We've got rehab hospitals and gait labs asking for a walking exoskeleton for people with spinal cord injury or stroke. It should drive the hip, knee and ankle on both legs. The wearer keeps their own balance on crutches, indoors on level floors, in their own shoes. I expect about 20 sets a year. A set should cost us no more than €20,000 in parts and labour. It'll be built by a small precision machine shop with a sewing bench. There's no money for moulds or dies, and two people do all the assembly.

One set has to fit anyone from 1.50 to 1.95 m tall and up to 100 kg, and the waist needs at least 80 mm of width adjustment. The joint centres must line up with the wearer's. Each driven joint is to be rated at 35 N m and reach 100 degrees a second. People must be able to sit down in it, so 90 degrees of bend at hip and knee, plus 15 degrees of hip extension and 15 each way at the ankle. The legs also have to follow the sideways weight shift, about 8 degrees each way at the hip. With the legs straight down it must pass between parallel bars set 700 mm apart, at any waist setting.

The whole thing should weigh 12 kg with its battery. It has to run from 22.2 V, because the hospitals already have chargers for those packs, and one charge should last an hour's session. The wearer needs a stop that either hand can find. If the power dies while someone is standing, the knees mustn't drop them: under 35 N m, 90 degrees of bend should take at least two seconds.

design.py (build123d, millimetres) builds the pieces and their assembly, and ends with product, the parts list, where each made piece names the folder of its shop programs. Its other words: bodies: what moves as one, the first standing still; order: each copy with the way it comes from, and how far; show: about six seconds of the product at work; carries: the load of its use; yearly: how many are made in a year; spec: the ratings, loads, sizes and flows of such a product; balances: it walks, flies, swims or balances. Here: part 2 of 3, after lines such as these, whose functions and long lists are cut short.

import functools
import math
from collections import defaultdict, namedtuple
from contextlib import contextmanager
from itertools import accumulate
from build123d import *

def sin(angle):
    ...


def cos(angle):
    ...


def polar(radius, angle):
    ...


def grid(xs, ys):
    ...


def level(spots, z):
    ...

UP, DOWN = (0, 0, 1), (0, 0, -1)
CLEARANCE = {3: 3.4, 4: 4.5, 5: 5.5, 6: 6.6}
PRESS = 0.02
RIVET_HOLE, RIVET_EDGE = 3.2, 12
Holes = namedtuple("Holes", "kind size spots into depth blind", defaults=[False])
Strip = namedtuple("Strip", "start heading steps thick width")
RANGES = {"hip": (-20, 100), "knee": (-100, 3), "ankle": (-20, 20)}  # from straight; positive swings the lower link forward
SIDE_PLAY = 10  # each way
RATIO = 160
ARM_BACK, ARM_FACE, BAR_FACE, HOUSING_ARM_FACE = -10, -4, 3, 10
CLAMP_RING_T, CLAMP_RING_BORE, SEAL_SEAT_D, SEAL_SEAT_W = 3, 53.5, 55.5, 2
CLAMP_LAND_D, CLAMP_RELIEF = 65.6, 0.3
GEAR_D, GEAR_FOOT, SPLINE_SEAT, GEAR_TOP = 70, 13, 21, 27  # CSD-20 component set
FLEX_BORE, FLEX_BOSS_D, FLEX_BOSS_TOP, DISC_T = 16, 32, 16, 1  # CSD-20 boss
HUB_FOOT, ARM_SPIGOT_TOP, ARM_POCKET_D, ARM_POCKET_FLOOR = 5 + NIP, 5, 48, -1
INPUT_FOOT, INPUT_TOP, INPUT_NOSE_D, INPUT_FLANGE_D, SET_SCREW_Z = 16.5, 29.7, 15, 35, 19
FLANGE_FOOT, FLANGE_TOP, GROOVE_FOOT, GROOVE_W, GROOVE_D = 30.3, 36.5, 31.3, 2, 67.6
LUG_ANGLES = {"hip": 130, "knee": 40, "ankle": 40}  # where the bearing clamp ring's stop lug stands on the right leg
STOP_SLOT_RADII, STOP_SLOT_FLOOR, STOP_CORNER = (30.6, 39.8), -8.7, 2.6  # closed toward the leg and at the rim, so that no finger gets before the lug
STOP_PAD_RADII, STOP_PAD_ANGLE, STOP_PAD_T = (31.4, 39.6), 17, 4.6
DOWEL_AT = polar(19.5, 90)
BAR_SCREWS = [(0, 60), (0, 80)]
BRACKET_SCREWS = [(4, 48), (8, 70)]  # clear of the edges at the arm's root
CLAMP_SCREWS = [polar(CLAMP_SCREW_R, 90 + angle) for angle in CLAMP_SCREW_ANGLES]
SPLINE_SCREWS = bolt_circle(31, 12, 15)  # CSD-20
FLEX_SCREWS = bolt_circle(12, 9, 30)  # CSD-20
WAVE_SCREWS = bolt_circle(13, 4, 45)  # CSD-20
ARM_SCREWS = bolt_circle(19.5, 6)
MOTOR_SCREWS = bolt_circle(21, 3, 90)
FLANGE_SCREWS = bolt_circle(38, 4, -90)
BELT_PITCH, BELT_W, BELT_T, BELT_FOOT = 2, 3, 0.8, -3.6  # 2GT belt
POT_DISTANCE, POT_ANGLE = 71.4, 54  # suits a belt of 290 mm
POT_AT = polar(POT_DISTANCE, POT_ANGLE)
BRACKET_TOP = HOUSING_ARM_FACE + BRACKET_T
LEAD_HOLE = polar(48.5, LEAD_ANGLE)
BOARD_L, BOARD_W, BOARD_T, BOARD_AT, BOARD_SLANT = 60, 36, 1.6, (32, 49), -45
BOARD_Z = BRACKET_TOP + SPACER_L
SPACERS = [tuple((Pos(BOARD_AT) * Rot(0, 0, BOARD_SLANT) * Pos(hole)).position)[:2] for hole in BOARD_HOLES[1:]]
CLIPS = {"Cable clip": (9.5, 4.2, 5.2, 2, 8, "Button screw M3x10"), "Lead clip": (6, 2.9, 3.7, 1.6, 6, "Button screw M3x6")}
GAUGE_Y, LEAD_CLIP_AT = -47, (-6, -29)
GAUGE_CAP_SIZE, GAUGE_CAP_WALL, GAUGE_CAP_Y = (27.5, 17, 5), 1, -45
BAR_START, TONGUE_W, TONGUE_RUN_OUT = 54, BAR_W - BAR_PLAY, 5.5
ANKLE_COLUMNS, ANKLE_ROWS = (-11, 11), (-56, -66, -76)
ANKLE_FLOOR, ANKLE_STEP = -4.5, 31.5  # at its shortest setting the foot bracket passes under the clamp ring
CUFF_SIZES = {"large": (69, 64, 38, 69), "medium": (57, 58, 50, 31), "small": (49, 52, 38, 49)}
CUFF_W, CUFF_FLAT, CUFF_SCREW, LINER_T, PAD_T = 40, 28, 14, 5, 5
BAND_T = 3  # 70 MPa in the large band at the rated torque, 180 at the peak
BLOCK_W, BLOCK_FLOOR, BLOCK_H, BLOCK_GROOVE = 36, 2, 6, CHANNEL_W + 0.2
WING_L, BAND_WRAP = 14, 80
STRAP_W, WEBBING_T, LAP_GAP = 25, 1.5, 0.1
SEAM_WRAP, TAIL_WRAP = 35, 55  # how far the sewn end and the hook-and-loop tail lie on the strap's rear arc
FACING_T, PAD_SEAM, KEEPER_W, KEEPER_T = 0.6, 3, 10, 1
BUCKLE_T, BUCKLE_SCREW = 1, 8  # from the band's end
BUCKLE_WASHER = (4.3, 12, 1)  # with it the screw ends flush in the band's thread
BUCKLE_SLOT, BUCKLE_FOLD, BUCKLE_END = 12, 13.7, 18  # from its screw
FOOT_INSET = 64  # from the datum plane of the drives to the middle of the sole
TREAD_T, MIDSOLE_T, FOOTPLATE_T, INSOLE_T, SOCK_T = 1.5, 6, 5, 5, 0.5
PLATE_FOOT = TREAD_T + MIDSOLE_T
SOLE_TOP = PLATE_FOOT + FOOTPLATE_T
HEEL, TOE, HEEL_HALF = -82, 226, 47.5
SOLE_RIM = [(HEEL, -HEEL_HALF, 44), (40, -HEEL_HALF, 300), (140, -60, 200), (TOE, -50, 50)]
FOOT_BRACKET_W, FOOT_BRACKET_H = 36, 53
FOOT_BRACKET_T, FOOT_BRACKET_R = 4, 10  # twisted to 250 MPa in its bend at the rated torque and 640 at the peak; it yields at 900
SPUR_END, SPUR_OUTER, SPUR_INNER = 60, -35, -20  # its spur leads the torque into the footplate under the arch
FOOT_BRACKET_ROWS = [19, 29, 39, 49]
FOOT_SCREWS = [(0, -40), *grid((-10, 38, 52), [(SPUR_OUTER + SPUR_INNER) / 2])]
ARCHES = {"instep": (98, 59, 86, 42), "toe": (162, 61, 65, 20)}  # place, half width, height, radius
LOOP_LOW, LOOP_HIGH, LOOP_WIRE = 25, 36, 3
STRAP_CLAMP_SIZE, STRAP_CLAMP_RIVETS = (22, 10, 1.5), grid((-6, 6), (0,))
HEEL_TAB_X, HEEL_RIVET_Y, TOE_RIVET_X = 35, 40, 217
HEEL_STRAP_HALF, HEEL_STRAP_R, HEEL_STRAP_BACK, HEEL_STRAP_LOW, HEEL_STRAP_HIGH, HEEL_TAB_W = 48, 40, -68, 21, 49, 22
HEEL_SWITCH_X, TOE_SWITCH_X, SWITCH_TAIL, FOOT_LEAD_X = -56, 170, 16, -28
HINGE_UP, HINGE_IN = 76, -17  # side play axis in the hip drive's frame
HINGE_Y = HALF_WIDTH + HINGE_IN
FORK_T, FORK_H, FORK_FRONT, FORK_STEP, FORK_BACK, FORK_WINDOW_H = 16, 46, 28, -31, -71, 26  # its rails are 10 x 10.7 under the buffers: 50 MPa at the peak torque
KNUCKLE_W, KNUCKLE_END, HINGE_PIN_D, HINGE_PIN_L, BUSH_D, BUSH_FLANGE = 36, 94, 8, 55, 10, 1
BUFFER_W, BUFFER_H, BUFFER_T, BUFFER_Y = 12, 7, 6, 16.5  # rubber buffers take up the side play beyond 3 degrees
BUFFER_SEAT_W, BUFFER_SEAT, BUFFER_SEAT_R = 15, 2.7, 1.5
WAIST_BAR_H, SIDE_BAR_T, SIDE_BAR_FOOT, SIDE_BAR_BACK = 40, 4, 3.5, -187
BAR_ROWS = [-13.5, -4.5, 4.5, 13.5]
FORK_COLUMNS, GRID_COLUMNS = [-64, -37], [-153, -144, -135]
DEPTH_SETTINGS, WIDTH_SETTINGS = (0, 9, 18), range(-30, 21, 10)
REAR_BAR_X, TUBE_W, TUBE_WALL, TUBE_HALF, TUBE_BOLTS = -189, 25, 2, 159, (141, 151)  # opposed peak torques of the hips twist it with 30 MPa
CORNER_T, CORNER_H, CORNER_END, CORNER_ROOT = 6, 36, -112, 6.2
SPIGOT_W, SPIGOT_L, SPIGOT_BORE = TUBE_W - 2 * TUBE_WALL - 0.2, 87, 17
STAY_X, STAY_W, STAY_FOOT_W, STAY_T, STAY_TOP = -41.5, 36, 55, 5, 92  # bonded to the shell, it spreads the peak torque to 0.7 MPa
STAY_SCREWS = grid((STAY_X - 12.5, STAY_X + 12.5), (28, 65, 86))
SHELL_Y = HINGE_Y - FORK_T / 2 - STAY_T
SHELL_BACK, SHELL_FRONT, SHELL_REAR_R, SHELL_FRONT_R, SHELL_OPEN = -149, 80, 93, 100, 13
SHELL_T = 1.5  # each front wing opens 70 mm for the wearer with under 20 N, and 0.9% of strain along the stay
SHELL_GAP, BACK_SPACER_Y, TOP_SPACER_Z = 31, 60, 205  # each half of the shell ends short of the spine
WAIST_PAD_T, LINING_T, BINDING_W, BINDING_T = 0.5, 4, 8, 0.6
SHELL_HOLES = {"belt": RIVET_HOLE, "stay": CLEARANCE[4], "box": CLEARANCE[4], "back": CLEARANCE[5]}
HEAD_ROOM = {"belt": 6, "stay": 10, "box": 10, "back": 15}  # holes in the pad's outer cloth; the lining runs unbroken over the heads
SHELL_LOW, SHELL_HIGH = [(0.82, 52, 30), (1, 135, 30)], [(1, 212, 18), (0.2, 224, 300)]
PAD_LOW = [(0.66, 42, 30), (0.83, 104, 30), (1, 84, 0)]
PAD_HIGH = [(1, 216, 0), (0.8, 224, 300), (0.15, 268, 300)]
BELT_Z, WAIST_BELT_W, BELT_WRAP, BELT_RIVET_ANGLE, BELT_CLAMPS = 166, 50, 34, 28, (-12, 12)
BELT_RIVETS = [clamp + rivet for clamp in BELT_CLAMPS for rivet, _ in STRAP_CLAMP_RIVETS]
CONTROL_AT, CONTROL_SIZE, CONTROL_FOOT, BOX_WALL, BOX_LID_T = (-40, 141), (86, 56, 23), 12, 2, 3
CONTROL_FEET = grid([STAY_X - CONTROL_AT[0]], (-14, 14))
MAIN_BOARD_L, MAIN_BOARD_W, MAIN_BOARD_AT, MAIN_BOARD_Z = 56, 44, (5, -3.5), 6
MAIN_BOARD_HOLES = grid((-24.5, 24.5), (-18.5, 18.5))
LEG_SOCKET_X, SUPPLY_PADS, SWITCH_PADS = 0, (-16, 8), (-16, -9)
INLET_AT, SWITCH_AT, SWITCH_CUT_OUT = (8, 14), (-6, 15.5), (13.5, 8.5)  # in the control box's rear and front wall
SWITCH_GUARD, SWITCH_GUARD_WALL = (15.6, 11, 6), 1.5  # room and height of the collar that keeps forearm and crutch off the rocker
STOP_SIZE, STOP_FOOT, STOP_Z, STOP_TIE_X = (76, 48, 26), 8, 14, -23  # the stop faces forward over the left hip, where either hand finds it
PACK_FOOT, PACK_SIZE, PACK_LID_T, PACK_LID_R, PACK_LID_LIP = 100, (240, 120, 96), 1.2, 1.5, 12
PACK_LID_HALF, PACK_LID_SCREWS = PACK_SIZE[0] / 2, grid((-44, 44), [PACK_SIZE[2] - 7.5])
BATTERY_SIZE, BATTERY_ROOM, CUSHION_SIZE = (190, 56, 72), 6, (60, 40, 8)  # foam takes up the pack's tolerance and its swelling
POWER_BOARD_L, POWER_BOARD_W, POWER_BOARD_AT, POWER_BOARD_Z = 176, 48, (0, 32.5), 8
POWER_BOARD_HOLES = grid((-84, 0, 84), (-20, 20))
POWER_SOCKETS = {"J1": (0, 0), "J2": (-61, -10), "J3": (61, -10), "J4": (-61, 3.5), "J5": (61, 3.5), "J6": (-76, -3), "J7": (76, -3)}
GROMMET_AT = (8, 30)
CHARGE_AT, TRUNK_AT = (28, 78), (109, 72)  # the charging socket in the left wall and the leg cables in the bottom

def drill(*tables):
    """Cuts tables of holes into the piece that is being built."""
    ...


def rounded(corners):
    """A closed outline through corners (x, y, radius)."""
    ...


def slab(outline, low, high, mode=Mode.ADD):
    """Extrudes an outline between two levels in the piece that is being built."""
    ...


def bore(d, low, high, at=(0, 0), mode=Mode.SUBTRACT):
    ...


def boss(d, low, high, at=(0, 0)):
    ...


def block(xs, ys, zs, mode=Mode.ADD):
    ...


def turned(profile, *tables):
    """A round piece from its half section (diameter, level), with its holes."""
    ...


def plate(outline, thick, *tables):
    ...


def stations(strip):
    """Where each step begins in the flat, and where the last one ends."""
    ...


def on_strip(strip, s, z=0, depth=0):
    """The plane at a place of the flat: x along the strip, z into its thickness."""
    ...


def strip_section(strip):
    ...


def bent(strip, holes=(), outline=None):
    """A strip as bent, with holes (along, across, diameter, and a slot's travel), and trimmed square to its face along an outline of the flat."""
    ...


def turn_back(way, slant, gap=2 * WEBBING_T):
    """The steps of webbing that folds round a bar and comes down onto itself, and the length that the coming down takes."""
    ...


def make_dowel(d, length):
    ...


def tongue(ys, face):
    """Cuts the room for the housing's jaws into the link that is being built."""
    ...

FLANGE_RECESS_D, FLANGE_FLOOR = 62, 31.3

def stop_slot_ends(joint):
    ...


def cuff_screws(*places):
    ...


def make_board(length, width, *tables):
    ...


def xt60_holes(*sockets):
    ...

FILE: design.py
def cuff_band(size):
    """From behind the leg, past the bar, to the wing in front; each end carries a buckle."""
    radius, _, *wing = CUFF_SIZES[size]
    start = Vector(-CUFF_FLAT / 2, radius + BAND_T) + Vector(polar(radius + BAND_T, 270 - BAND_WRAP)) - Vector(polar(WING_L, -BAND_WRAP))
    strip = Strip((start.X, start.Y), -BAND_WRAP, [WING_L, (BAND_WRAP, radius), CUFF_FLAT, tuple(wing), WING_L], BAND_T, CUFF_W)
    return strip, [(stations(strip)[2] + CUFF_FLAT / 2, z, CLEARANCE[4]) for _, z in cuff_screws(0)]


def buckle_screws(band):
    return BUCKLE_SCREW, stations(band)[-1] - BUCKLE_SCREW


def buckle_threads(size):
    band = cuff_band(size)[0]
    return [Holes("tap", 4, [tuple(seat.origin)], tuple(seat.z_dir), BAND_T) for seat in (on_strip(band, screw) for screw in buckle_screws(band))]


def cuff_liner(size):
    band = cuff_band(size)[0]
    steps = [(step[0], step[1] - LINER_T) if isinstance(step, tuple) else step for step in band.steps]
    strip = Strip(tuple(on_strip(band, 0, 0, BAND_T).origin)[:2], band.heading, steps, LINER_T, CUFF_W + 4)
    return strip, []


BUCKLE_TURN, BUCKLE_REACH = turn_back(1, 30)


def strap_arcs(size):
    """Centre, inner radius and angle of the strap's arcs behind and in front of the leg."""
    band, (radius, _, wing_angle, _) = cuff_band(size)[0], CUFF_SIZES[size]
    inner_side, arcs = 2 * (radius + BAND_T) + WEBBING_T, []
    for screw, way, angle in zip(buckle_screws(band), (-1, 1), (BAND_WRAP, wing_angle)):
        end = on_strip(band, screw + way * (BUCKLE_FOLD + BUCKLE_REACH), 0, WEBBING_T - BUCKLE_T / 2).origin
        outer = (inner_side - end.Y) / (1 + cos(angle))
        arcs.append((Vector(end.X - way * outer * sin(angle), inner_side - outer), outer - WEBBING_T, 180 - angle))
    return arcs


def cuff_strap(size):
    """Sewn into the rear buckle, it runs round the leg, through the front buckle and far back onto itself."""
    (behind, rear, rear_angle), (before, front, front_angle) = strap_arcs(size)
    flat, lap = before.X - behind.X, WEBBING_T + LAP_GAP
    start = behind + Vector(polar(rear + lap + WEBBING_T, 90 + rear_angle - SEAM_WRAP))
    steps = [(SEAM_WRAP, rear + lap), *BUCKLE_TURN[::-1], BUCKLE_REACH, (-rear_angle, rear), flat, (-front_angle, front), BUCKLE_REACH, *BUCKLE_TURN,
             (front_angle, front + lap), flat, (TAIL_WRAP, rear + lap)]
    return Strip((start.X, start.Y), 180 + rear_angle - SEAM_WRAP, steps, WEBBING_T, STRAP_W), []


def pad_layer(size, inset, thick, border):
    centre, radius, angle = strap_arcs(size)[1]
    radius, half = radius - inset - thick, CUFF_SIZES[size][1] / 2 - border
    strip = Strip((centre.X - 8 + border, centre.Y + radius), 0, [8 - border, (math.degrees(border / radius) - angle, radius)], thick, 2 * half)
    length, corner = stations(strip)[-1], 0.9 * half
    return strip, [], rounded([(0, -half, corner), (length, -half, corner), (length, half, corner), (0, half, corner)])


def cuff_pad(size):
    return pad_layer(size, FACING_T, PAD_T, 0)


def pad_facing(size):
    return pad_layer(size, 0, FACING_T, PAD_SEAM)


def pad_keeper():
    """A bridge over the strap, by which the pad slides along it."""
    height, seam = 2 * (WEBBING_T + LAP_GAP), 6
    radius = (height - KEEPER_T) / 2
    half = [seam, (90, radius), (-90, radius)]
    return Strip((-STRAP_W / 2 - height - seam, 0), 0, [*half, STRAP_W, *half[::-1]], KEEPER_T, KEEPER_W), []


def make_cuff_band(size):
    with BuildPart() as band:
        add(bent(*cuff_band(size)))
        drill(*buckle_threads(size))
    return band.part


def make_cuff_liner(size):
    return bent(*cuff_liner(size))


def make_cuff_strap(size):
    return bent(*cuff_strap(size))


def make_cuff_pad(size):
    return bent(*cuff_pad(size))


def make_pad_facing(size):
    return bent(*pad_facing(size))


def make_pad_keeper():
    return bent(*pad_keeper())


def make_buckle_plate():
    half = [(-8, 6.5, 7), (6, 12, 1), (6, 16, 3), (BUCKLE_END, 16, 3)]  # the tab and its wider loop are cut as one
    with BuildPart() as buckle:
        with BuildSketch():
            add(rounded(half + [(x, -y, r) for x, y, r in half[::-1]]))
            Circle(CLEARANCE[4] / 2, mode=Mode.SUBTRACT)
            with Locations((BUCKLE_SLOT - 1, 0)):
                RectangleRounded(4, STRAP_W + 2, 1, mode=Mode.SUBTRACT)
        extrude(amount=BUCKLE_T)
    return buckle.part


# ---- Foot ----
SOLE_CLAMPS = [Pos(HEEL_TAB_X, -HEEL_RIVET_Y), Pos(HEEL_TAB_X, HEEL_RIVET_Y), Pos(TOE_RIVET_X, 0) * Rot(0, 0, 90)]
SOLE_RIVETS = [tuple((clamp * Pos(rivet)).position)[:2] for clamp in SOLE_CLAMPS for rivet in STRAP_CLAMP_RIVETS]
FOOTPLATE_HOLES = [Holes("sunk", 4, level([(x, y * hand) for x, y in FOOT_SCREWS for hand in (1, -1)], FOOTPLATE_T), DOWN, FOOTPLATE_T),
                   Holes("plain", RIVET_HOLE, level(SOLE_RIVETS, FOOTPLATE_T), DOWN, FOOTPLATE_T)]
# The plate is whole along the bracket's spur: at most 130 MPa beside its holes at the rated torque, 330 at the peak.
SOLE_WINDOWS = [[(-64, 12), (-30, 12), (-30, 33), (-64, 33)], [(78, 16), (156, 13), (156, 40), (78, 31)], [(168, 13), (208, 13), (208, 28), (192, 40), (168, 42)]]  # on both sides
SOLE_WINDOW_R = 7


def sole_outline():
    return rounded(SOLE_RIM + [(x, -y, r) for x, y, r in SOLE_RIM[::-1]])


def footplate_outline():
    with BuildSketch() as outline:
        add(sole_outline())
        for corners, hand in grid(SOLE_WINDOWS, (1, -1)):
            add(rounded([(x, y * hand, SOLE_WINDOW_R) for x, y in corners]), mode=Mode.SUBTRACT)
    return outline.sketch


def make_footplate():
    return plate(footplate_outline(), FOOTPLATE_T, *FOOTPLATE_HOLES)


def make_tread():
    return plate(sole_outline(), TREAD_T)


def make_midsole():
    side, end, rivets = FOOT_BRACKET_W / 2 + 0.5, SPUR_END + 0.5, -HEEL_RIVET_Y - 3.5
    with BuildPart() as midsole:
        slab(sole_outline(), 0, MIDSOLE_T)
        slab(rounded([(-side, -FOOT_INSET, 0), (side, -FOOT_INSET, 0), (side, rivets, 1), (end, rivets, 6), (end, SPUR_INNER + 0.5, 6), (-side, SPUR_INNER + 0.5, 6)]), 0, MIDSOLE_T, Mode.SUBTRACT)
        drill(Holes("plain", 6, level(SOLE_RIVETS, 0), UP, MIDSOLE_T))
    return midsole.part


def insole_outline():
    return rounded([(HEEL_STRAP_BACK + 3, -43, 40), (100, -50, 200), (TOE - 6, -50, 48), (TOE - 6, 50, 48), (100, 50, 200), (HEEL_STRAP_BACK + 3, 43, 40)])


def make_insole():
    heel, toe = HEEL_SWITCH_X + SWITCH_TAIL - 3, TOE_SWITCH_X - SWITCH_TAIL + 3
    with BuildPart() as insole:
        with BuildSketch():
            add(insole_outline())
            with Locations(*SOLE_CLAMPS):  # room for the strap ends
                Rectangle(STRAP_W + 2, 2 * RIVET_EDGE + 2, mode=Mode.SUBTRACT)
            add(rounded([(heel, 4, 0), (toe, 4, 0), (toe, -4, 0), (FOOT_LEAD_X + 5, -4, 8), (FOOT_LEAD_X + 5, -FOOT_INSET, 0), (FOOT_LEAD_X - 5, -FOOT_INSET, 0),
                         (FOOT_LEAD_X - 5, -4, 8), (heel, -4, 0)]), mode=Mode.SUBTRACT)  # the way of the leads
        extrude(amount=INSOLE_T)
    return insole.part


def make_insole_cover():
    return plate(insole_outline(), SOCK_T)


def make_foot_switch():
    with BuildPart() as switch:
        boss(18, 0, 0.4)
        block((0, SWITCH_TAIL), (-3.5, 3.5), (0, 0.4))
    return switch.part


FOOT_BRACKET_BACK = -FOOT_INSET - ANKLE_FLOOR - FOOT_BRACKET_T
FOOT_BRACKET_FLAT = FOOT_BRACKET_BACK + FOOT_BRACKET_T + FOOT_BRACKET_R


def foot_bracket_holes(hand):
    return [Holes("clear", 4, [(FOOT_BRACKET_BACK, SOLE_TOP + row, x) for x, row in grid(ANKLE_COLUMNS, FOOT_BRACKET_ROWS)], (1, 0, 0), FOOT_BRACKET_T),
            Holes("tap", 4, [(y, PLATE_FOOT - FOOT_BRACKET_T, x * hand) for x, y in FOOT_SCREWS], (0, 1, 0), FOOT_BRACKET_T)]


def foot_bracket():
    """A stirrup that reaches under the footplate: x toward the other foot, y up from the floor, z along the foot."""
    top = SOLE_TOP + FOOT_BRACKET_H
    return Strip((FOOT_BRACKET_BACK, top), -90, [top - PLATE_FOOT - FOOT_BRACKET_R, (90, FOOT_BRACKET_R)], FOOT_BRACKET_T, FOOT_BRACKET_W)


def spur_outline(hand):
    """What lies under the footplate, as seen from above: x toward the other foot."""
    half = FOOT_BRACKET_W / 2
    corners = [(FOOT_BRACKET_FLAT, -half, 0), (FOOT_BRACKET_FLAT, half, 0), (SPUR_OUTER, half, 10), (SPUR_OUTER, SPUR_END, 6), (SPUR_INNER, SPUR_END, 6), (SPUR_INNER, -half, 6)]
    return rounded([(x, -forward * hand, radius) for x, forward, radius in corners])


def make_foot_bracket():
    with BuildPart() as bracket:
        add(bent(foot_bracket()))
        with BuildSketch(Plane((0, PLATE_FOOT, 0), x_dir=(1, 0, 0), z_dir=(0, 1, 0))):
            add(spur_outline(1))
        extrude(amount=-FOOT_BRACKET_T)
        drill(*foot_bracket_holes(1))
    return bracket.part


def make_left_foot_bracket():
    with BuildPart() as bracket:
        add(make_foot_bracket())
        mirror(about=Plane.XY, mode=Mode.REPLACE)
    return bracket.part


def arch_strap(name):
    """Sewn into the wire loop, it runs under the footplate, over the shoe, through the loop and back onto itself."""
    _, half, height, radius = ARCHES[name]
    (turn, reach), lap, outer, low = turn_back(-1, 50), WEBBING_T + LAP_GAP, radius + WEBBING_T, PLATE_FOOT + WEBBING_T
    top, drop = 2 * (half - outer), height - outer - LOOP_HIGH
    steps = [LOOP_LOW - low - reach, *turn[::-1], LOOP_LOW - low, (90, WEBBING_T), 2 * half - 4 * WEBBING_T, (90, WEBBING_T), height - outer - low, (90, radius), top, (90, radius), drop,
             *turn, drop - reach, (-90, radius + lap), top, (-45, radius + lap)]
    return Strip((-half - LAP_GAP, low), 90, steps, WEBBING_T, STRAP_W), []


def toe_cap_strap():
    """From the tip of the sole over the toes, round the toe strap and back onto itself: it takes soles of 250 to 330 mm."""
    place, _, height, _ = ARCHES["toe"]
    fold, lap, radius, front = 2 * WEBBING_T, WEBBING_T + LAP_GAP, 30, TOE - 1
    turn, reach = turn_back(-1, 50, 2 * lap + LAP_GAP)
    rise, top = height - lap - WEBBING_T - radius - SOLE_TOP - fold, front - radius - WEBBING_T - place + STRAP_W / 2
    steps = [front - fold - TOE_RIVET_X + RIVET_EDGE, (90, WEBBING_T), rise, (90, radius), top, turn[0], top - reach, *turn[1:], (-90, radius + lap), rise]
    return Strip((TOE_RIVET_X - RIVET_EDGE, SOLE_TOP), 0, steps, WEBBING_T, STRAP_W), [(RIVET_EDGE, z, RIVET_HOLE) for z, _ in STRAP_CLAMP_RIVETS]


def heel_band():
    outer, front = HEEL_STRAP_R + WEBBING_T, HEEL_TAB_X + HEEL_TAB_W / 2
    side = front - HEEL_STRAP_BACK - outer
    return Strip((front, HEEL_STRAP_HALF), 180, [side, (90, HEEL_STRAP_R), 2 * (HEEL_STRAP_HALF - outer), (90, HEEL_STRAP_R), side], WEBBING_T, HEEL_STRAP_HIGH - HEEL_STRAP_LOW)


HEEL_SLOPE = (65, 18)  # the strap's upper edge falls toward its tabs


def heel_tab():
    fold = 2 * WEBBING_T
    return Strip((HEEL_RIVET_Y - RIVET_EDGE, SOLE_TOP), 0, [HEEL_STRAP_HALF - fold - HEEL_RIVET_Y + RIVET_EDGE, (90, WEBBING_T), HEEL_STRAP_LOW - SOLE_TOP - fold], WEBBING_T, HEEL_TAB_W)


def make_heel_strap():
    front = HEEL_TAB_X + HEEL_TAB_W / 2
    with BuildPart() as strap:
        extrude(Plane.YZ.offset(HEEL_TAB_X) * strip_section(heel_tab()), amount=HEEL_TAB_W / 2, both=True)
        drill(Holes("plain", RIVET_HOLE, [(HEEL_TAB_X + x, HEEL_RIVET_Y, SOLE_TOP) for x, _ in STRAP_CLAMP_RIVETS], UP, WEBBING_T))
        mirror(about=Plane.XZ)
        slab(strip_section(heel_band()), HEEL_STRAP_LOW, HEEL_STRAP_HIGH)
        with BuildSketch(Plane.XZ):
            Polygon((front, HEEL_STRAP_HIGH - HEEL_SLOPE[1]), (front, HEEL_STRAP_HIGH), (front - HEEL_SLOPE[0], HEEL_STRAP_HIGH), align=None)
        extrude(amount=HEEL_STRAP_HALF, both=True, mode=Mode.SUBTRACT)
    return strap.part


def make_arch_strap(name):
    return bent(*arch_strap(name))


def make_strap_clamp():
    """Two rivets draw it down on the whole width of the webbing."""
    with BuildPart() as clamp:
        with BuildSketch():
            RectangleRounded(*STRAP_CLAMP_SIZE[:2], 2)
            with Locations(*STRAP_CLAMP_RIVETS):
                Circle(RIVET_HOLE / 2, mode=Mode.SUBTRACT)
        extrude(amount=STRAP_CLAMP_SIZE[2])
    return clamp.part


def make_toe_cap_strap():
    return bent(*toe_cap_strap())


def make_wire_loop():
    with BuildPart() as loop:
        with BuildSketch(mode=Mode.PRIVATE) as middle:
            RectangleRounded(STRAP_W + 7, LOOP_HIGH - LOOP_LOW, 3.5)
        path = middle.sketch.face().outer_wire()
        with BuildSketch(Plane(path @ 0, z_dir=path % 0)):
            Circle(LOOP_WIRE / 2)
        sweep(path=path)
    return loop.part


# ---- Hip hinge: about its pin, x along it, y up, z outward ----
KNUCKLE_FACE = BAR_FACE - HINGE_IN
KNUCKLE_NECK = -15  # below it the knuckle is as narrow as its tongue, and clears the sensor belt
KNUCKLE_HOLES = [Holes("tap", 6, [(0, BAR_SCREWS[0][1] - HINGE_UP, KNUCKLE_FACE)], DOWN, 10), Holes("tap", 6, [(0, BAR_SCREWS[1][1] - HINGE_UP, KNUCKLE_FACE)], DOWN, 9, True)]
KNUCKLE_BORE = Holes("ream", BUSH_D, [(KNUCKLE_W / 2, 0, 0)], (-1, 0, 0), KNUCKLE_W)
FORK_WINDOW_W = KNUCKLE_W + 2 * BUSH_FLANGE + 0.2
FORK_HOLES = Holes("clear", 4, level(grid(FORK_COLUMNS, BAR_ROWS), -FORK_T / 2), UP, FORK_T / 2 + SIDE_BAR_FOOT)
FORK_BORE = Holes("ream", HINGE_PIN_D - PRESS, [(FORK_FRONT, 0, 0)], (-1, 0, 0), HINGE_PIN_L + 0.5, True)


def knuckle_outline():
    """Its two sloping faces lie on the fork at the ends of the side play."""
    low, high, radius = BAR_START - HINGE_UP, KNUCKLE_END - HINGE_UP, FORK_T / 2

    def stop(y):
        return y, (radius + abs(y) * sin(SIDE_PLAY)) / cos(SIDE_PLAY)

    with BuildSketch() as outline:
        lug = radius - 0.3
        add(rounded([(low, KNUCKLE_FACE, 0), (*stop(low), 1), (*stop(-lug), 4.2), (-lug, 0, 0), (lug, 0, 0), (*stop(lug), 4.2), (*stop(high), 1), (high, KNUCKLE_FACE, 3)]))
        Circle(lug)
    return outline.sketch


def make_hip_knuckle():
    with BuildPart() as knuckle:
        extrude(Plane.YZ * knuckle_outline(), amount=KNUCKLE_W / 2, dir=(1, 0, 0), both=True)
        tongue((-FORK_H, FORK_H), KNUCKLE_FACE)
        for x in (TONGUE_W / 2, -TONGUE_W / 2 - KNUCKLE_W):
            block((x, x + KNUCKLE_W), (-FORK_H, KNUCKLE_NECK), (0, KNUCKLE_FACE), Mode.SUBTRACT)
        drill(KNUCKLE_BORE, *KNUCKLE_HOLES)
    return knuckle.part


def fork_outline():
    half = [(FORK_BACK, WAIST_BAR_H / 2, 2), (FORK_STEP - 6, WAIST_BAR_H / 2, 10), (FORK_STEP + 6, FORK_H / 2, 10), (FORK_FRONT, FORK_H / 2, 8)]
    with BuildSketch() as outline:
        add(rounded(half + [(x, -y, r) for x, y, r in half[::-1]]))
        RectangleRounded(FORK_WINDOW_W, FORK_WINDOW_H, 3.4, mode=Mode.SUBTRACT)
        with Locations((sum(FORK_COLUMNS) / 2, 0)):
            RectangleRounded(16, FORK_WINDOW_H, 5, mode=Mode.SUBTRACT)
    return outline.sketch


def make_hip_fork():
    with BuildPart() as fork:
        slab(fork_outline(), -FORK_T / 2, FORK_T / 2)
        block((FORK_BACK, FORK_STEP), (-FORK_H, FORK_H), (SIDE_BAR_FOOT, FORK_T), Mode.SUBTRACT)
        with BuildSketch(Plane.XZ):
            with Locations((0, BUFFER_SEAT)):
                RectangleRounded(BUFFER_SEAT_W, FORK_T, BUFFER_SEAT_R, align=(Align.CENTER, Align.MIN))
        extrude(amount=FORK_H, both=True, mode=Mode.SUBTRACT)
        drill(FORK_BORE, FORK_HOLES)
    return fork.part


def at_every_depth(columns):
    return grid(sorted({x + depth for x in columns for depth in DEPTH_SETTINGS}), BAR_ROWS)


STAY_HOLES = [Holes("tap", 4, level([*at_every_depth(FORK_COLUMNS), *STAY_SCREWS], STAY_T), DOWN, STAY_T),
              Holes("clear", 4, [(STAY_X, CONTROL_AT[1] + y - HINGE_UP, STAY_T) for _, y in CONTROL_FEET], DOWN, STAY_T)]


def make_hip_stay():
    half = [(STAY_FOOT_W / 2, -WAIST_BAR_H / 2, 2), (STAY_FOOT_W / 2, WAIST_BAR_H / 2 - 2, 6), (STAY_W / 2, 32, 20), (STAY_W / 2, STAY_TOP, 4)]
    return plate(rounded([(STAY_X + x, y, r) for x, y, r in half] + [(STAY_X - x, y, r) for x, y, r in half[::-1]]), STAY_T, *STAY_HOLES)


def make_hinge_pin():
    with BuildPart() as pin:
        add(make_dowel(HINGE_PIN_D, HINGE_PIN_L))
        bore(5, 0, 12)
    return pin.part


def make_hip_buffer():
    return plate(rounded([(-BUFFER_W / 2, 0, 0), (BUFFER_W / 2, 0, 0), (BUFFER_W / 2, BUFFER_H, 1), (-BUFFER_W / 2, BUFFER_H, 1)]), BUFFER_T)


def make_hinge_bush():
    return turned([(HINGE_PIN_D + 0.05, -8.5), (BUSH_D, -8.5), (BUSH_D, 0), (13, 0), (13, BUSH_FLANGE), (HINGE_PIN_D + 0.05, BUSH_FLANGE)])


# ---- Waist ----
SIDE_CLIP_AT = (-100, 14)
SIDE_BAR_TAP = Holes("tap", 3, [(*SIDE_CLIP_AT, 0)], UP, SIDE_BAR_T)
CORNER_X, CORNER_Y = REAR_BAR_X + TUBE_W / 2, HINGE_Y + SIDE_BAR_FOOT
CORNER_BOLT_HOLES = Holes("clear", 4, [(CORNER_X, SPIGOT_W / 2, y - CORNER_Y) for y in sorted({bolt - width for bolt in TUBE_BOLTS for width in WIDTH_SETTINGS})], (0, -1, 0), SPIGOT_W)
CORNER_THREADS, CORNER_BORE = Holes("tap", 4, level(at_every_depth(GRID_COLUMNS), 0), DOWN, CORNER_T), Holes("plain", SPIGOT_BORE, [(CORNER_X, 0, 0)], DOWN, SPIGOT_L)
BACK_SPACERS = grid((-BACK_SPACER_Y, BACK_SPACER_Y), (0,))
TUBE_BOLT_HOLES = Holes("clear", 4, [(x * hand, TUBE_W / 2, TUBE_W / 2) for x in TUBE_BOLTS for hand in (1, -1)], (0, -1, 0), TUBE_W)
TUBE_HOLES = [TUBE_BOLT_HOLES, Holes("clear", 5, level(BACK_SPACERS, 0), UP, TUBE_WALL), Holes("plain", 12, level(BACK_SPACERS, TUBE_W), DOWN, TUBE_WALL)]


def make_waist_side_bar():
    half = WAIST_BAR_H / 2
    outline = rounded([(SIDE_BAR_BACK, -half, 2), (FORK_STEP - 0.2, -half, 1), (FORK_STEP - 0.2, half, 1), (SIDE_BAR_BACK, half, 2)])
    return plate(outline, SIDE_BAR_T, Holes("clear", 4, level(grid(FORK_COLUMNS + GRID_COLUMNS, BAR_ROWS), 0), UP, SIDE_BAR_T), SIDE_BAR_TAP)


def corner_outline():
    back, front = CORNER_X - SPIGOT_W / 2, CORNER_X + SPIGOT_W / 2
    return rounded([(back, 0, 0), (CORNER_END, 0, 0), (CORNER_END, -CORNER_T, 1), (front, -CORNER_T, CORNER_ROOT), (front, -SPIGOT_L, 1), (back, -SPIGOT_L, 1)])


def make_waist_corner():
    """x forward, y up, z outward from the face that bears on the side bar."""
    with BuildPart() as corner:
        extrude(Plane.XZ * corner_outline(), amount=CORNER_H / 2, both=True)
        for y in (SPIGOT_W / 2, -SPIGOT_W / 2 - CORNER_H):
            block((REAR_BAR_X, CORNER_END), (y, y + CORNER_H), (-SPIGOT_L, -CORNER_T - CORNER_ROOT), Mode.SUBTRACT)
        drill(CORNER_BORE, CORNER_THREADS, CORNER_BOLT_HOLES)
    return corner.part


def make_rear_waist_bar():
    """x to the wearer's left, y up, z forward."""
    with BuildPart() as tube:
        with BuildSketch(Plane.YZ):
            with Locations((0, TUBE_W / 2)):
                RectangleRounded(TUBE_W, TUBE_W, TUBE_WALL)
                Rectangle(TUBE_W - 2 * TUBE_WALL, TUBE_W - 2 * TUBE_WALL, mode=Mode.SUBTRACT)
        extrude(amount=TUBE_HALF, both=True)
        drill(*TUBE_HOLES)
    return tube.part


def waist_strip(inset, thick, gap_angle=0):
    """Round the waist from the left front to the right front; without a gap it closes over the belly."""
    front, rear = SHELL_FRONT_R - inset - thick, SHELL_REAR_R - inset - thick
    side, belly = SHELL_FRONT - SHELL_BACK - SHELL_FRONT_R - SHELL_REAR_R, SHELL_Y - SHELL_FRONT_R
    half = [(90 - gap_angle, front), side, (90, rear)]
    start = (SHELL_FRONT - SHELL_FRONT_R + (front + thick) * cos(gap_angle), belly + (front + thick) * sin(gap_angle))
    if not gap_angle:
        half, start = [belly - 1, *half], (start[0], 1)
    return Strip(start, 90 + gap_angle, [*half, 2 * (SHELL_Y - SHELL_REAR_R), *half[::-1]], thick, 300)


def waist_outline(strip, low, high):
    middle = stations(strip)[-1] / 2
    half = low + high
    return rounded([(middle * (1 + share), z, r) for share, z, r in half] + [(middle * (1 - share), z, r) for share, z, r in half[::-1]])


def waist_holes(strip, sizes, settings=(0,)):
    """For the belt's rivets, and the screws of stays, boxes and back spacers; these get slots for the settings."""
    marks = stations(strip)
    front = len(marks) // 2 + 2
    middle, flat = marks[-1] / 2, marks[front - 1] - marks[-1] / 2 - SHELL_BACK - SHELL_REAR_R
    rivet = marks[front] + (marks[front + 1] - marks[front]) * (90 - BELT_RIVET_ANGLE) / strip.steps[front][0] - middle
    travel = [settings[-1] - settings[0]] * (len(settings) > 1)
    half = [*[(rivet, BELT_Z + z, sizes["belt"]) for z in BELT_RIVETS], *[(flat + x, HINGE_UP + z, sizes["stay"]) for x, z in STAY_SCREWS],
            *[(flat + CONTROL_AT[0] + x, CONTROL_AT[1] + z, sizes["box"]) for x, z in CONTROL_FEET],
            *[(BACK_SPACER_Y - (settings[0] + settings[-1]) / 2, z, sizes["back"], *travel) for z in (HINGE_UP, TOP_SPACER_Z)]]
    return [(middle + hand * s, *rest) for s, *rest in half for hand in (-1, 1)]


def waist_shell(hand):
    whole = waist_strip(0, SHELL_T, SHELL_OPEN)
    middle, back = stations(whole)[-1] / 2, SHELL_Y - SHELL_REAR_R - SHELL_GAP
    if hand == "left":
        way, first, strip = -1, 0, whole._replace(steps=[*whole.steps[:3], back])
    else:
        way, first, strip = 1, middle + SHELL_GAP, whole._replace(start=(SHELL_BACK, -SHELL_GAP), heading=270, steps=[back, *whole.steps[4:]])
    corners = [(SHELL_GAP, SHELL_LOW[0][1], 8), *[(middle * share, z, r) for share, z, r in SHELL_LOW + SHELL_HIGH], (SHELL_GAP, SHELL_HIGH[-1][1], 8)]
    holes = [(s - first, *rest) for s, *rest in waist_holes(whole, SHELL_HOLES, WIDTH_SETTINGS) if way * (s - middle) > 0]
    return strip, holes, rounded([(middle + way * s - first, z, r) for s, z, r in corners])


def waist_pad():
    strip = waist_strip(SHELL_T, WAIST_PAD_T)
    return strip, waist_holes(strip, HEAD_ROOM), waist_outline(strip, PAD_LOW, PAD_HIGH)


def waist_lining():
    strip = waist_strip(SHELL_T + WAIST_PAD_T, LINING_T)
    return strip, [], waist_outline(strip, PAD_LOW, PAD_HIGH)


def pad_binding(which):
    strip = waist_strip(SHELL_T - BINDING_T, BINDING_T)
    edge, lift = (PAD_HIGH, -BINDING_W) if which == "upper" else (PAD_LOW, BINDING_W)
    other = [(share, z + lift, r) for share, z, r in edge[::-1]]
    return strip, [], waist_outline(strip, *((other, edge) if which == "upper" else (edge, other)))


def waist_belt(hand):
    belly = SHELL_Y - SHELL_FRONT_R
    steps = [(BELT_WRAP, SHELL_FRONT_R), 4, (-20, 12.5), (20, 12.5), 2 * belly - 13, (20, SHELL_FRONT_R + WEBBING_T)] if hand == "right" else [2 * belly - 15, (BELT_WRAP, SHELL_FRONT_R)]
    corner = Vector(SHELL_FRONT - SHELL_FRONT_R, -belly) + Vector(polar(SHELL_FRONT_R + WEBBING_T, -BELT_WRAP))
    start, heading = ((corner.X, corner.Y), 90 - BELT_WRAP) if hand == "right" else ((SHELL_FRONT + WEBBING_T, 15 - belly), 90)
    strip, rivet = Strip(start, heading, steps, WEBBING_T, WAIST_BELT_W), math.radians(BELT_WRAP - BELT_RIVET_ANGLE) * (SHELL_FRONT_R + WEBBING_T / 2)
    return strip, [(rivet if hand == "right" else stations(strip)[-1] - rivet, z, RIVET_HOLE) for z in BELT_RIVETS]


def make_waist_shell(hand):
    return bent(*waist_shell(hand))


def make_waist_pad():
    return bent(*waist_pad())


def make_waist_lining():
    return bent(*waist_lining())


def make_pad_binding(which):
    return bent(*pad_binding(which))


def make_front_pad_binding():
    """Between the upper and the lower binding, along an end of the pad: x across, y up."""
    low, high, half = PAD_LOW[-1][1] + BINDING_W + 2, PAD_HIGH[0][1] - BINDING_W, BINDING_W / 2
    return plate(rounded([(-half, low, 0), (half, low, 0), (half, high, 0), (-half, high, 0)]), BINDING_T)


def make_waist_belt(hand):
    return bent(*waist_belt(hand))


def tub(size):
    length, width, depth = size
    with BuildPart() as box:
        with BuildSketch():
            RectangleRounded(length, width, 4)
        extrude(amount=depth)
        fillet(box.edges().group_by(Axis.Z)[0], 1.5)
        with BuildSketch(Plane.XY.offset(BOX_WALL)):
            RectangleRounded(length - 2 * BOX_WALL, width - 2 * BOX_WALL, 4 - BOX_WALL)
        extrude(amount=depth, mode=Mode.SUBTRACT)
    return box.part


def lid_screws(size):
    x, y = size[0] / 2 - 4.5, size[1] / 2 - 4.5
    return grid((-x, x), (-y, y))

def side_box(size, foot):
    """It stands on the hip stay, with a threaded insert in each foot and corner: x forward, y up, z away from the shell."""
    depth = size[2]
    with BuildPart() as box:
        add(tub(size))
        with BuildSketch(Plane.XY.offset(depth)):
            with Locations(*lid_screws(size)):
                RectangleRounded(8, 8, 2.5)
        extrude(amount=1 - depth)
        for spot in CONTROL_FEET:
            boss(16, -foot, 0, spot)
        drill(Holes("plain", 4, level(lid_screws(size), depth), DOWN, 8), Holes("plain", 5, level(CONTROL_FEET, -foot), UP, 8.6))
    return box.part


def tie_bridge(x, y, z):
    """Adds the bridge for a cable's tie under that point of the box that is being built."""
    block((x - 9, x + 9), (y - 2, y + 2), (1, z - 3))
    block((x - 5, x + 5), (y - 2, y + 2), (max(z - 18, BOX_WALL), z - 6), Mode.SUBTRACT)


def board_posts(at, holes, top):
    posts = [(at[0] + x, at[1] + y) for x, y in holes]
    for post in posts:
        boss(5.5, BOX_WALL, top, post)
    drill(Holes("plain", 1.7, level(posts, top), DOWN, 6))


def make_control_box():
    end, socket, (y, z), (width, height) = CONTROL_SIZE[0] / 2, MAIN_BOARD_AT[0] + LEG_SOCKET_X, SWITCH_AT, SWITCH_CUT_OUT
    with BuildPart() as box:
        add(side_box(CONTROL_SIZE, CONTROL_FOOT))
        board_posts(MAIN_BOARD_AT, MAIN_BOARD_HOLES, MAIN_BOARD_Z)
        block((socket - 7.5, socket + 7.5), (-30, -25), (MAIN_BOARD_Z + 1, MAIN_BOARD_Z + 14), Mode.SUBTRACT)
        block((end - BOX_WALL, end), (y - width / 2, y + width / 2), (z - height / 2, z + height / 2), Mode.SUBTRACT)
        with BuildSketch(Plane.YZ.offset(end)):
            with Locations(SWITCH_AT):
                RectangleRounded(*[size + 2 * SWITCH_GUARD_WALL for size in SWITCH_GUARD[:2]], SWITCH_GUARD_WALL)
                Rectangle(*SWITCH_GUARD[:2], mode=Mode.SUBTRACT)
        extrude(amount=SWITCH_GUARD[2])
        drill(Holes("plain", 12.2, [(-end, *INLET_AT)], (1, 0, 0), BOX_WALL))
    return box.part


def make_stop_box():
    end = STOP_SIZE[0] / 2
    with BuildPart() as box:
        add(side_box(STOP_SIZE, STOP_FOOT))
        tie_bridge(STOP_TIE_X, 0, STOP_Z)
        drill(Holes("plain", 16.2, [(end, 0, STOP_Z)], (-1, 0, 0), BOX_WALL), Holes("plain", 12, [(-end, 0, STOP_Z)], (1, 0, 0), BOX_WALL))
    return box.part


def make_box_lid(size):
    with BuildPart() as lid:
        with BuildSketch():
            RectangleRounded(*size[:2], 4)
        extrude(amount=BOX_LID_T)
        fillet(lid.edges().group_by(Axis.Z)[-1], 0.8)
        drill(Holes("sunk", 3, level(lid_screws(size), BOX_LID_T), DOWN, BOX_LID_T))
    return lid.part


def make_main_board():
    supply, switch = [(SUPPLY_PADS[0], SUPPLY_PADS[1] + 5.4 * k) for k in (-1, 0, 1)], [(SWITCH_PADS[0], SWITCH_PADS[1] + 2.1 * k) for k in (-1, 1)]
    return make_board(MAIN_BOARD_L, MAIN_BOARD_W, (2.4, MAIN_BOARD_HOLES), (3, [(LEG_SOCKET_X, -17.3)]), (1.6, supply), (0.85, switch))


def make_power_board():
    return make_board(POWER_BOARD_L, POWER_BOARD_W, (2.4, POWER_BOARD_HOLES), xt60_holes(*[POWER_SOCKETS[name] for name in ("J1", "J2", "J3")]))


BATTERY_LOW, BATTERY_BACK = BOX_WALL - PACK_SIZE[1] / 2, PACK_SIZE[2] - 2 - BATTERY_SIZE[2]
BATTERY_MIDDLE = (BATTERY_LOW + BATTERY_SIZE[1] / 2, BATTERY_BACK + BATTERY_SIZE[2] / 2)
BAY_HALF, BAY_TOP = BATTERY_SIZE[0] / 2 + BATTERY_ROOM, BATTERY_LOW + BATTERY_SIZE[1] + BATTERY_ROOM
TIE_BRIDGE_X, SHELF_X = 100, 58


def make_battery_box():
    """x to the wearer's left, y up, z toward the wearer."""
    (length, height, depth), middle, half = PACK_SIZE, BATTERY_MIDDLE[0], CUSHION_SIZE[1] / 2
    end, reach, strut = length / 2, BATTERY_MIDDLE[1] + CUSHION_SIZE[0] / 2, (TRUNK_AT[1] - 6, TRUNK_AT[1] - 3)
    with BuildPart() as box:
        add(tub(PACK_SIZE))
        chamfer(box.faces().sort_by(Axis.Z)[-1].outer_wire().edges(), 1)
        block((SHELF_X - half, SHELF_X + half), (BAY_TOP, BAY_TOP + BOX_WALL), (1, reach))  # the pack meets only flat faces: a shelf, an end wall and a back rest
        block((BAY_HALF, BAY_HALF + BOX_WALL), (middle - half, middle + half), (1, reach))
        block((SHELF_X - half, SHELF_X + half), (BATTERY_LOW, BAY_TOP), (BATTERY_BACK - BOX_WALL, BATTERY_BACK))
        block((BAY_HALF, end - 1), (middle - 9, middle + 9), strut)  # the leg cable is tied through its two slots
        for x in (TRUNK_AT[0] - 6, TRUNK_AT[0] + 2):
            block((x, x + 4), (middle - 5, middle + 5), strut, Mode.SUBTRACT)
        tie_bridge(TIE_BRIDGE_X, *GROMMET_AT)
        for y, z in PACK_LID_SCREWS:
            block((end - 10, end - 1), (y - 4.5, y + 4.5), (z - 4.5, z + 4.5))
        drill(Holes("plain", 4, [(end, *spot) for spot in PACK_LID_SCREWS], (-1, 0, 0), 8), Holes("plain", 12, [(end, *GROMMET_AT)], (-1, 0, 0), BOX_WALL),
              Holes("plain", 12, [(TRUNK_AT[0], -height / 2, TRUNK_AT[1])], (0, 1, 0), BOX_WALL))
        split(bisect_by=Plane.YZ)
        mirror(about=Plane.YZ)
        board_posts(POWER_BOARD_AT, POWER_BOARD_HOLES, POWER_BOARD_Z)
        drill(Holes("plain", 8.2, [(end, *CHARGE_AT)], (-1, 0, 0), BOX_WALL))
    return box.part


PACK_MIDDLE = PACK_FOOT + PACK_SIZE[1] / 2
PACK_LIP_HALF = PACK_SIZE[1] / 2 - 4


def pack_lid_outline():
    """What stays flat of the lid."""
    x, y, foot = PACK_LID_HALF - PACK_LID_R, PACK_SIZE[1] / 2, HINGE_UP - PACK_MIDDLE
    half = [(BACK_SPACER_Y + 14, foot - TUBE_W / 2, 4), (BACK_SPACER_Y + 14, -y, 3), (x, -y, 3), (x, y, 3)]
    with BuildSketch() as outline:
        add(rounded(half + [(-x, y, r) for x, y, r in half[::-1]]))
        with Locations(*grid((-BACK_SPACER_Y, BACK_SPACER_Y), (foot, TOP_SPACER_Z - PACK_MIDDLE))):
            Circle(CLEARANCE[5] / 2, mode=Mode.SUBTRACT)
    return outline.sketch


def pack_lid_lip():
    return Strip((PACK_LID_HALF - PACK_LID_R, 0), 0, [(-90, PACK_LID_R), PACK_LID_LIP - PACK_LID_R], PACK_LID_T, 2 * PACK_LIP_HALF)


def make_battery_box_lid():
    with BuildPart() as lid:
        extrude(Plane.XZ * strip_section(pack_lid_lip()), amount=PACK_LIP_HALF, both=True)
        drill(Holes("clear", 3, [(PACK_LID_HALF, y, z - PACK_SIZE[2]) for y, z in PACK_LID_SCREWS], (1, 0, 0), PACK_LID_T))
        mirror(about=Plane.YZ)
        slab(pack_lid_outline(), 0, PACK_LID_T)
    return lid.part


def make_battery():
    with BuildPart() as battery:
        Box(*BATTERY_SIZE, align=(Align.CENTER, Align.MIN, Align.MIN))
        fillet(battery.edges().filter_by(Axis.X), 3)
    return battery.part


def make_battery_pad():
    return plate(rounded([(-80, -20, 3), (80, -20, 3), (80, 20, 3), (-80, 20, 3)]), 3)


def make_battery_cushion():
    with BuildPart() as cushion:
        with BuildSketch():
            RectangleRounded(*CUSHION_SIZE[:2], 3)
        extrude(amount=CUSHION_SIZE[2])
    return cushion.part


def make_stop_button():
    return turned([(0, -28), (15, -28), (15, -12), (16, -12), (16, 0), (22, 0), (22, 4), (14, 5), (14, 10), (29, 12), (29, 18), (24, 21), (0, 22)])


def make_main_switch():
    x, y = (size / 2 - 0.1 for size in SWITCH_CUT_OUT)
    with BuildPart() as switch:
        block((-2.9, 2.9), (-1.8, 1.8), (-14, -10))
        block((-x, x), (-y, y), (-10, 0))
        block((-7.5, 7.5), (-5.2, 5.2), (0, 1.6))
        with BuildSketch(Plane.XZ):
            Polygon((-5.5, 1.6), (5.5, 1.6), (5.5, 4.5), (-5.5, 2.4), align=None)
        extrude(amount=3.4, both=True)
    return switch.part


def make_charging_socket():
    return turned([(0, -13), (6.5, -13), (6.5, -8), (8, -8), (8, 0), (10, 0), (10, 2), (5.6, 2), (5.6, -7), (2, -7), (2, 0), (0, 0)])


def make_supply_socket():
    return turned([(0, -12), (9, -12), (9, -9), (12, -9), (12, 0), (14, 0), (14, 1.5), (9, 1.5), (9, -7), (0, -7)])  # push-pull, size 1B


def make_supply_plug():
    return turned([(0, -7), (9, -7), (9, 1.5), (12, 1.5), (12, 14), (11, 15), (11, 18), (12, 19), (12, 25), (9.5, 26), (0, 26)])  # push-pull, size 1B


def make_plug_boot():
    return turned([(0, 26), (9.5, 26), (9.5, 32), (7.5, 48), (0, 48)])


# ---- Layout ----
PLACES, BODIES, LISTS = defaultdict(list), defaultdict(list), defaultdict(list)
BENCH = [[]]  # the steps of the groups that are being built
FORWARD, BACKWARD = (1, 0, 0), (-1, 0, 0)
FLIP = Rot(0, 180, 0)


class Frame:
    """A place on a body. All is laid out for the right side; a left-hand frame mirrors it."""

    def __init__(self, location, body, hand=1):
        self.location, self.body, self.hand = location, body, hand

    def place(self, local, symmetry="x"):
        plane = Plane(local)
        origin, x, z = (Vector(self.hand * v.X, v.Y, v.Z) for v in (plane.origin, plane.x_dir, plane.z_dir))
        return self.location * Plane(origin, x * (self.hand if symmetry == "x" else 1), z * (self.hand if symmetry == "z" else 1)).location

    def child(self, local=Location(), body=None):
        return Frame(self.place(local), body or self.body, self.hand)

    def at(self, *point):
        return [round(v, 4) for v in self.place(Pos(*point)).position]

    def way(self, *direction):
        return [round(v, 7) for v in (self.place(Pos(*direction)).position - self.location.position).normalized()]

    def put(self, piece, *places, symmetry="x"):
        """Copies of a piece; symmetry names the piece's own axis that may be turned round for the left side."""
        names = []
        for local in places or [Location()]:
            PLACES[piece].append(self.place(local, symmetry))
            names.append(f"{piece}-{len(PLACES[piece])}")
        BODIES[self.body] += names
        return names

    def step(self, names, side=UP, travel=30):
        """Fits copies from one side, or in place."""
        how = {"in_place": side} if isinstance(side, str) else {"from": self.way(*side), "travel": travel} if BENCH[-1] else {}
        BENCH[-1].append({"put": names, **how})
        return names[0]

    def fit(self, piece, *places, side=UP, travel=30, symmetry="x"):
        return self.step(self.put(piece, *places, symmetry=symmetry), side, travel)

    def screws(self, piece, spots, z, side=UP, travel=18):
        names = self.put(piece, *[Pos(*spot, z) * (FLIP if side == DOWN else Location()) for spot in spots])
        self.step(names, side, travel)
        return names

    @contextmanager
    def group(self, name, side=UP, travel=60):
        BENCH.append([])
        yield
        LISTS["groups"].append({"group": name, "steps": BENCH.pop()})
        self.step(["@" + name], side, travel)


def join(first, second, how):
    LISTS["joins"].append([first, second, how])


def joint(name, kind, on, moves, axis, **more):
    turn = on.hand if kind == "hinge" else 1
    LISTS["joints"].append({"name": name, "type": kind, "on": on.body, "moves": moves.body, "at": moves.at(0, 0, 0), "axis": [turn * v for v in on.way(*axis)], **more})


def stops(name, ends, *pairs):
    LISTS["stops"] += [{"joint": name, "at": end, "between": list(pair)} for end, pair in zip(ends, pairs)]


def facing(origin, z_dir, x_dir=None):
    return Plane(origin, x_dir=x_dir, z_dir=z_dir).location


LOWER_CLIP = Pos(*FLANGE_SCREWS[0], FLANGE_TOP) * Rot(0, 0, -25)
UPPER_CLIP_TURN = {"hip": 250, "knee": 172, "right knee": 125, "ankle": 200}
BOARD_PLACE = Pos(*BOARD_AT, BOARD_Z + BOARD_T) * Rot(0, 0, BOARD_SLANT) * FLIP  # its parts face the leg
Drive = namedtuple("Drive", "name fixed output board motor pot gauge arm grommet upper_clip lower_clip lead_clip")
DRIVES = {}


def cable_clip(frame, local, kind="Cable clip", screw=None):
    reach, height, _, tab, _, usual_screw = CLIPS[kind]
    clip = frame.child(local)
    name = clip.fit(kind, symmetry="y", travel=15)
    clip.screws(screw or usual_screw, [(0, 0)], tab)
    return {"by": name, "at": clip.at(reach, 0, height), "along": clip.way(0, 1, 0)}


def drive(side, kind, fixed, angle, body, upper_link):
    """One joint drive on its upper link; gives the frame of its output."""
    name = f"{side} {kind}"
    output, rotor = fixed.child(Rot(0, 0, angle), body), fixed.child(body=f"{name} rotor")
    wiper, clamp = fixed.child(Pos(POT_AT), f"{name} wiper"), fixed.child(Rot(0, 0, LUG_ANGLES[kind] - 90))
    fixed.fit("Joint housing")
    upper_link(fixed)
    fixed.screws("Countersunk screw M6x14", BAR_SCREWS, HOUSING_ARM_FACE)
    with fixed.group(f"{name} bearing", DOWN, 30):
        output.fit("Output hub")
        fixed.step(fixed.put("Bearing outer ring", Pos(Z=BAR_FACE)) + output.put("Bearing inner ring", Pos(Z=BAR_FACE)), DOWN)
    with fixed.group(f"{name} seal", DOWN, 30):
        clamp.fit("Bearing clamp ring")
        clamp.fit("Output seal", Pos(Z=CLAMP_RING_T - (SEAL_SEAT_W + CLAMP_RELIEF) / 2))
    clamp.screws("Countersunk screw M3x8", CLAMP_SCREWS, 0, DOWN)
    with fixed.group(f"{name} sensor", (*polar(1, POT_ANGLE), 0)):
        fixed.fit("Sensor bracket", Pos(Z=HOUSING_ARM_FACE if fixed.hand > 0 else BRACKET_TOP), symmetry="z")
        pot = fixed.step(fixed.put("Potentiometer", Pos(*POT_AT, BRACKET_TOP)) + wiper.put("Potentiometer shaft", Pos(Z=BRACKET_TOP), symmetry="y"))
        fixed.fit("Potentiometer nut", Pos(*POT_AT, HOUSING_ARM_FACE) * FLIP, side=DOWN)
        wheel = wiper.fit("Sensor pulley", side=DOWN, symmetry="y")
        join(wheel, f"Potentiometer shaft-{len(PLACES['Potentiometer shaft'])}", "glue")
        grommet = fixed.fit("Lead grommet", Pos(*LEAD_HOLE, HOUSING_ARM_FACE))
        fixed.fit("Board spacer", *[Pos(*spot, BRACKET_TOP) for spot in SPACERS])
        fixed.screws("Button screw M3x8", SPACERS, HOUSING_ARM_FACE, DOWN)
    fixed.screws("Button screw M3x8", BRACKET_SCREWS[:1], BRACKET_TOP)
    upper_clip = cable_clip(fixed, Pos(*BRACKET_SCREWS[1], BRACKET_TOP) * Rot(0, 0, UPPER_CLIP_TURN.get(name, UPPER_CLIP_TURN[kind])))
    # The endless belt is looped over its pulley while the arm is off.
    fixed.fit("Sensor belt", Pos(Z=BELT_FOOT) * Rot(0, 0, POT_ANGLE), side="threaded", symmetry="y")
    with output.group(f"{name} arm", DOWN, 40):
        arm = output.fit(f"{kind.title()} output arm")
        gauge = output.fit("Strain gauge bridge", Pos(0, GAUGE_Y, ARM_BACK) * FLIP, side=DOWN)
        lead_clip = cable_clip(output, facing((LEAD_CLIP_AT[0] * fixed.hand, LEAD_CLIP_AT[1], ARM_BACK), DOWN, (fixed.hand, 0, 0)), "Lead clip")
        first, last = stop_slot_ends(kind)
        for place in (Rot(0, 0, first), Rot(0, 0, last) * Pos(Z=STOP_PAD_T) * Rot(180, 0, 0)):
            join(output.fit("Stop pad", Pos(Z=STOP_SLOT_FLOOR) * place * Pos(Z=STOP_PAD_T * (fixed.hand < 0)), symmetry="z"), arm, "glue")
        pulley = output.fit("Output pulley")
        join(gauge, arm, "glue")
        join(pulley, arm, "glue")
        join(output.fit("Arm dowel", Pos(*DOWEL_AT, ARM_POCKET_FLOOR)), arm, "press")
    output.screws("Cap screw M4x12", ARM_SCREWS, ARM_POCKET_FLOOR, DOWN)
    flexspline = output.fit("Flexspline")
    output.fit("Flexspline clamp disc", Pos(Z=FLEX_BOSS_TOP))
    output.screws("Cap screw M4x10", FLEX_SCREWS, FLEX_BOSS_TOP + DISC_T)  # class 12.9: their friction carries 100 N m
    fixed.fit("Circular spline")
    fixed.screws("Cap screw M3x12", SPLINE_SCREWS, GEAR_TOP)
    with fixed.group(f"{name} motor"):
        motor = fixed.put("Motor stator") + rotor.put("Motor rotor")
        fixed.step(motor)
        fixed.fit("Motor flange", side=DOWN)
        fixed.screws("Countersunk screw M4x8", MOTOR_SCREWS, FLANGE_FLOOR, DOWN)
        fixed.fit("Flange O-ring", Pos(Z=GROOVE_FOOT + GROOVE_W / 2), side=DOWN)
        with rotor.group(f"{name} wave generator", DOWN, 30):
            join(rotor.fit("Input hub"), motor[1], "glue")  # the motor's bearings carry the wave generator
            wave = rotor.fit("Wave generator", side=DOWN)
            rotor.screws("Countersunk screw M3x8", WAVE_SCREWS, INPUT_TOP)
        rotor.fit("Set screw M3x4", facing((0, INPUT_NOSE_D / 2, SET_SCREW_Z), (0, 1, 0)), side=(0, 1, 0), travel=10)
    fixed.screws("Button screw M3x8", FLANGE_SCREWS[1:], FLANGE_TOP)
    lower_clip = cable_clip(fixed, LOWER_CLIP)
    board = fixed.fit("Joint board", BOARD_PLACE)
    fixed.screws("Button screw M3x8", SPACERS, BOARD_Z + BOARD_T)
    join(output.fit("Gauge cap", Pos(0, GAUGE_CAP_Y, ARM_BACK) * FLIP, side=DOWN), arm, "glue")

    joint(name, "hinge", fixed, output, UP, range=[round(end - angle, 2) for end in RANGES[kind]])
    joint(rotor.body, "hinge", fixed, rotor, UP)
    joint(wiper.body, "hinge", fixed, wiper, UP)
    LISTS["couples"] += [{"follows": rotor.body, "drive": name, "ratio": -RATIO, "between": [wave, flexspline], "unit": True},
                         {"follows": wiper.body, "drive": name, "between": [wheel, pulley], "belt": f"Sensor belt-{len(PLACES['Sensor belt'])}"}]
    # 0.22 N m x 160 = 35 N m, of which 25 are left after the gear; the current limit is the gear's repeated peak.
    # 3800 rpm at 24 V give 140 degrees a second; at 22.2 V it is 130.
    LISTS["drives"].append({"joint": name, "by": motor, "rated": 25, "peak": 64, "speed": 140})
    DRIVES[name] = Drive(name, fixed, output, board, motor[0], pot, gauge, arm, grommet, upper_clip, lower_clip, lead_clip)
    return output


def cuff(name, link, y, size):
    band, (centre, radius, angle) = cuff_band(size)[0], strap_arcs(size)[1]
    frame, outward = link.child(facing((0, y, ARM_BACK - BLOCK_FLOOR), (0, 1, 0), FORWARD)), Vector(polar(1, 90 - angle / 2))
    link.fit("Cuff block", Pos(0, y, ARM_BACK - BLOCK_FLOOR), side=DOWN)
    with link.group(name, DOWN, 20):
        carrier = frame.fit(f"{size.title()} cuff band", symmetry="z")
        for screw, turn in zip(buckle_screws(band), (FLIP, Rot(180, 0, 0))):
            end = frame.child(on_strip(band, screw).location * turn)
            end.fit("Buckle plate", symmetry="y")
            end.fit("Buckle washer", Pos(Z=BUCKLE_T))
            end.screws("Buckle screw", [(0, 0)], BUCKLE_T + BUCKLE_WASHER[2])
    link.screws("Wafer screw M4x10", cuff_screws(y), ARM_BACK - BLOCK_FLOOR - BAND_T, DOWN)
    frame.fit(f"{size.title()} cuff strap", side="threaded", symmetry="z")
    join(frame.fit(f"{size.title()} cuff liner", side=(1, 2, 0), travel=12, symmetry="z"), carrier, "glue")
    cloth = frame.fit(f"{size.title()} pad facing", side=tuple(-outward), travel=12, symmetry="z")
    keeper = frame.fit("Pad keeper", facing(centre + outward * radius, Vector(UP).cross(outward), UP), side=tuple(outward), travel=12)
    join(keeper, cloth, "sew")
    join(frame.fit(f"{size.title()} cuff pad", side=tuple(-outward), travel=12, symmetry="z"), cloth, "sew")


FEET = {}


def strap_clamp(frame, rivet):
    frame.fit("Strap clamp", travel=8)
    frame.fit(rivet, *[Pos(*spot, STRAP_CLAMP_SIZE[2]) for spot in STRAP_CLAMP_RIVETS], travel=12)
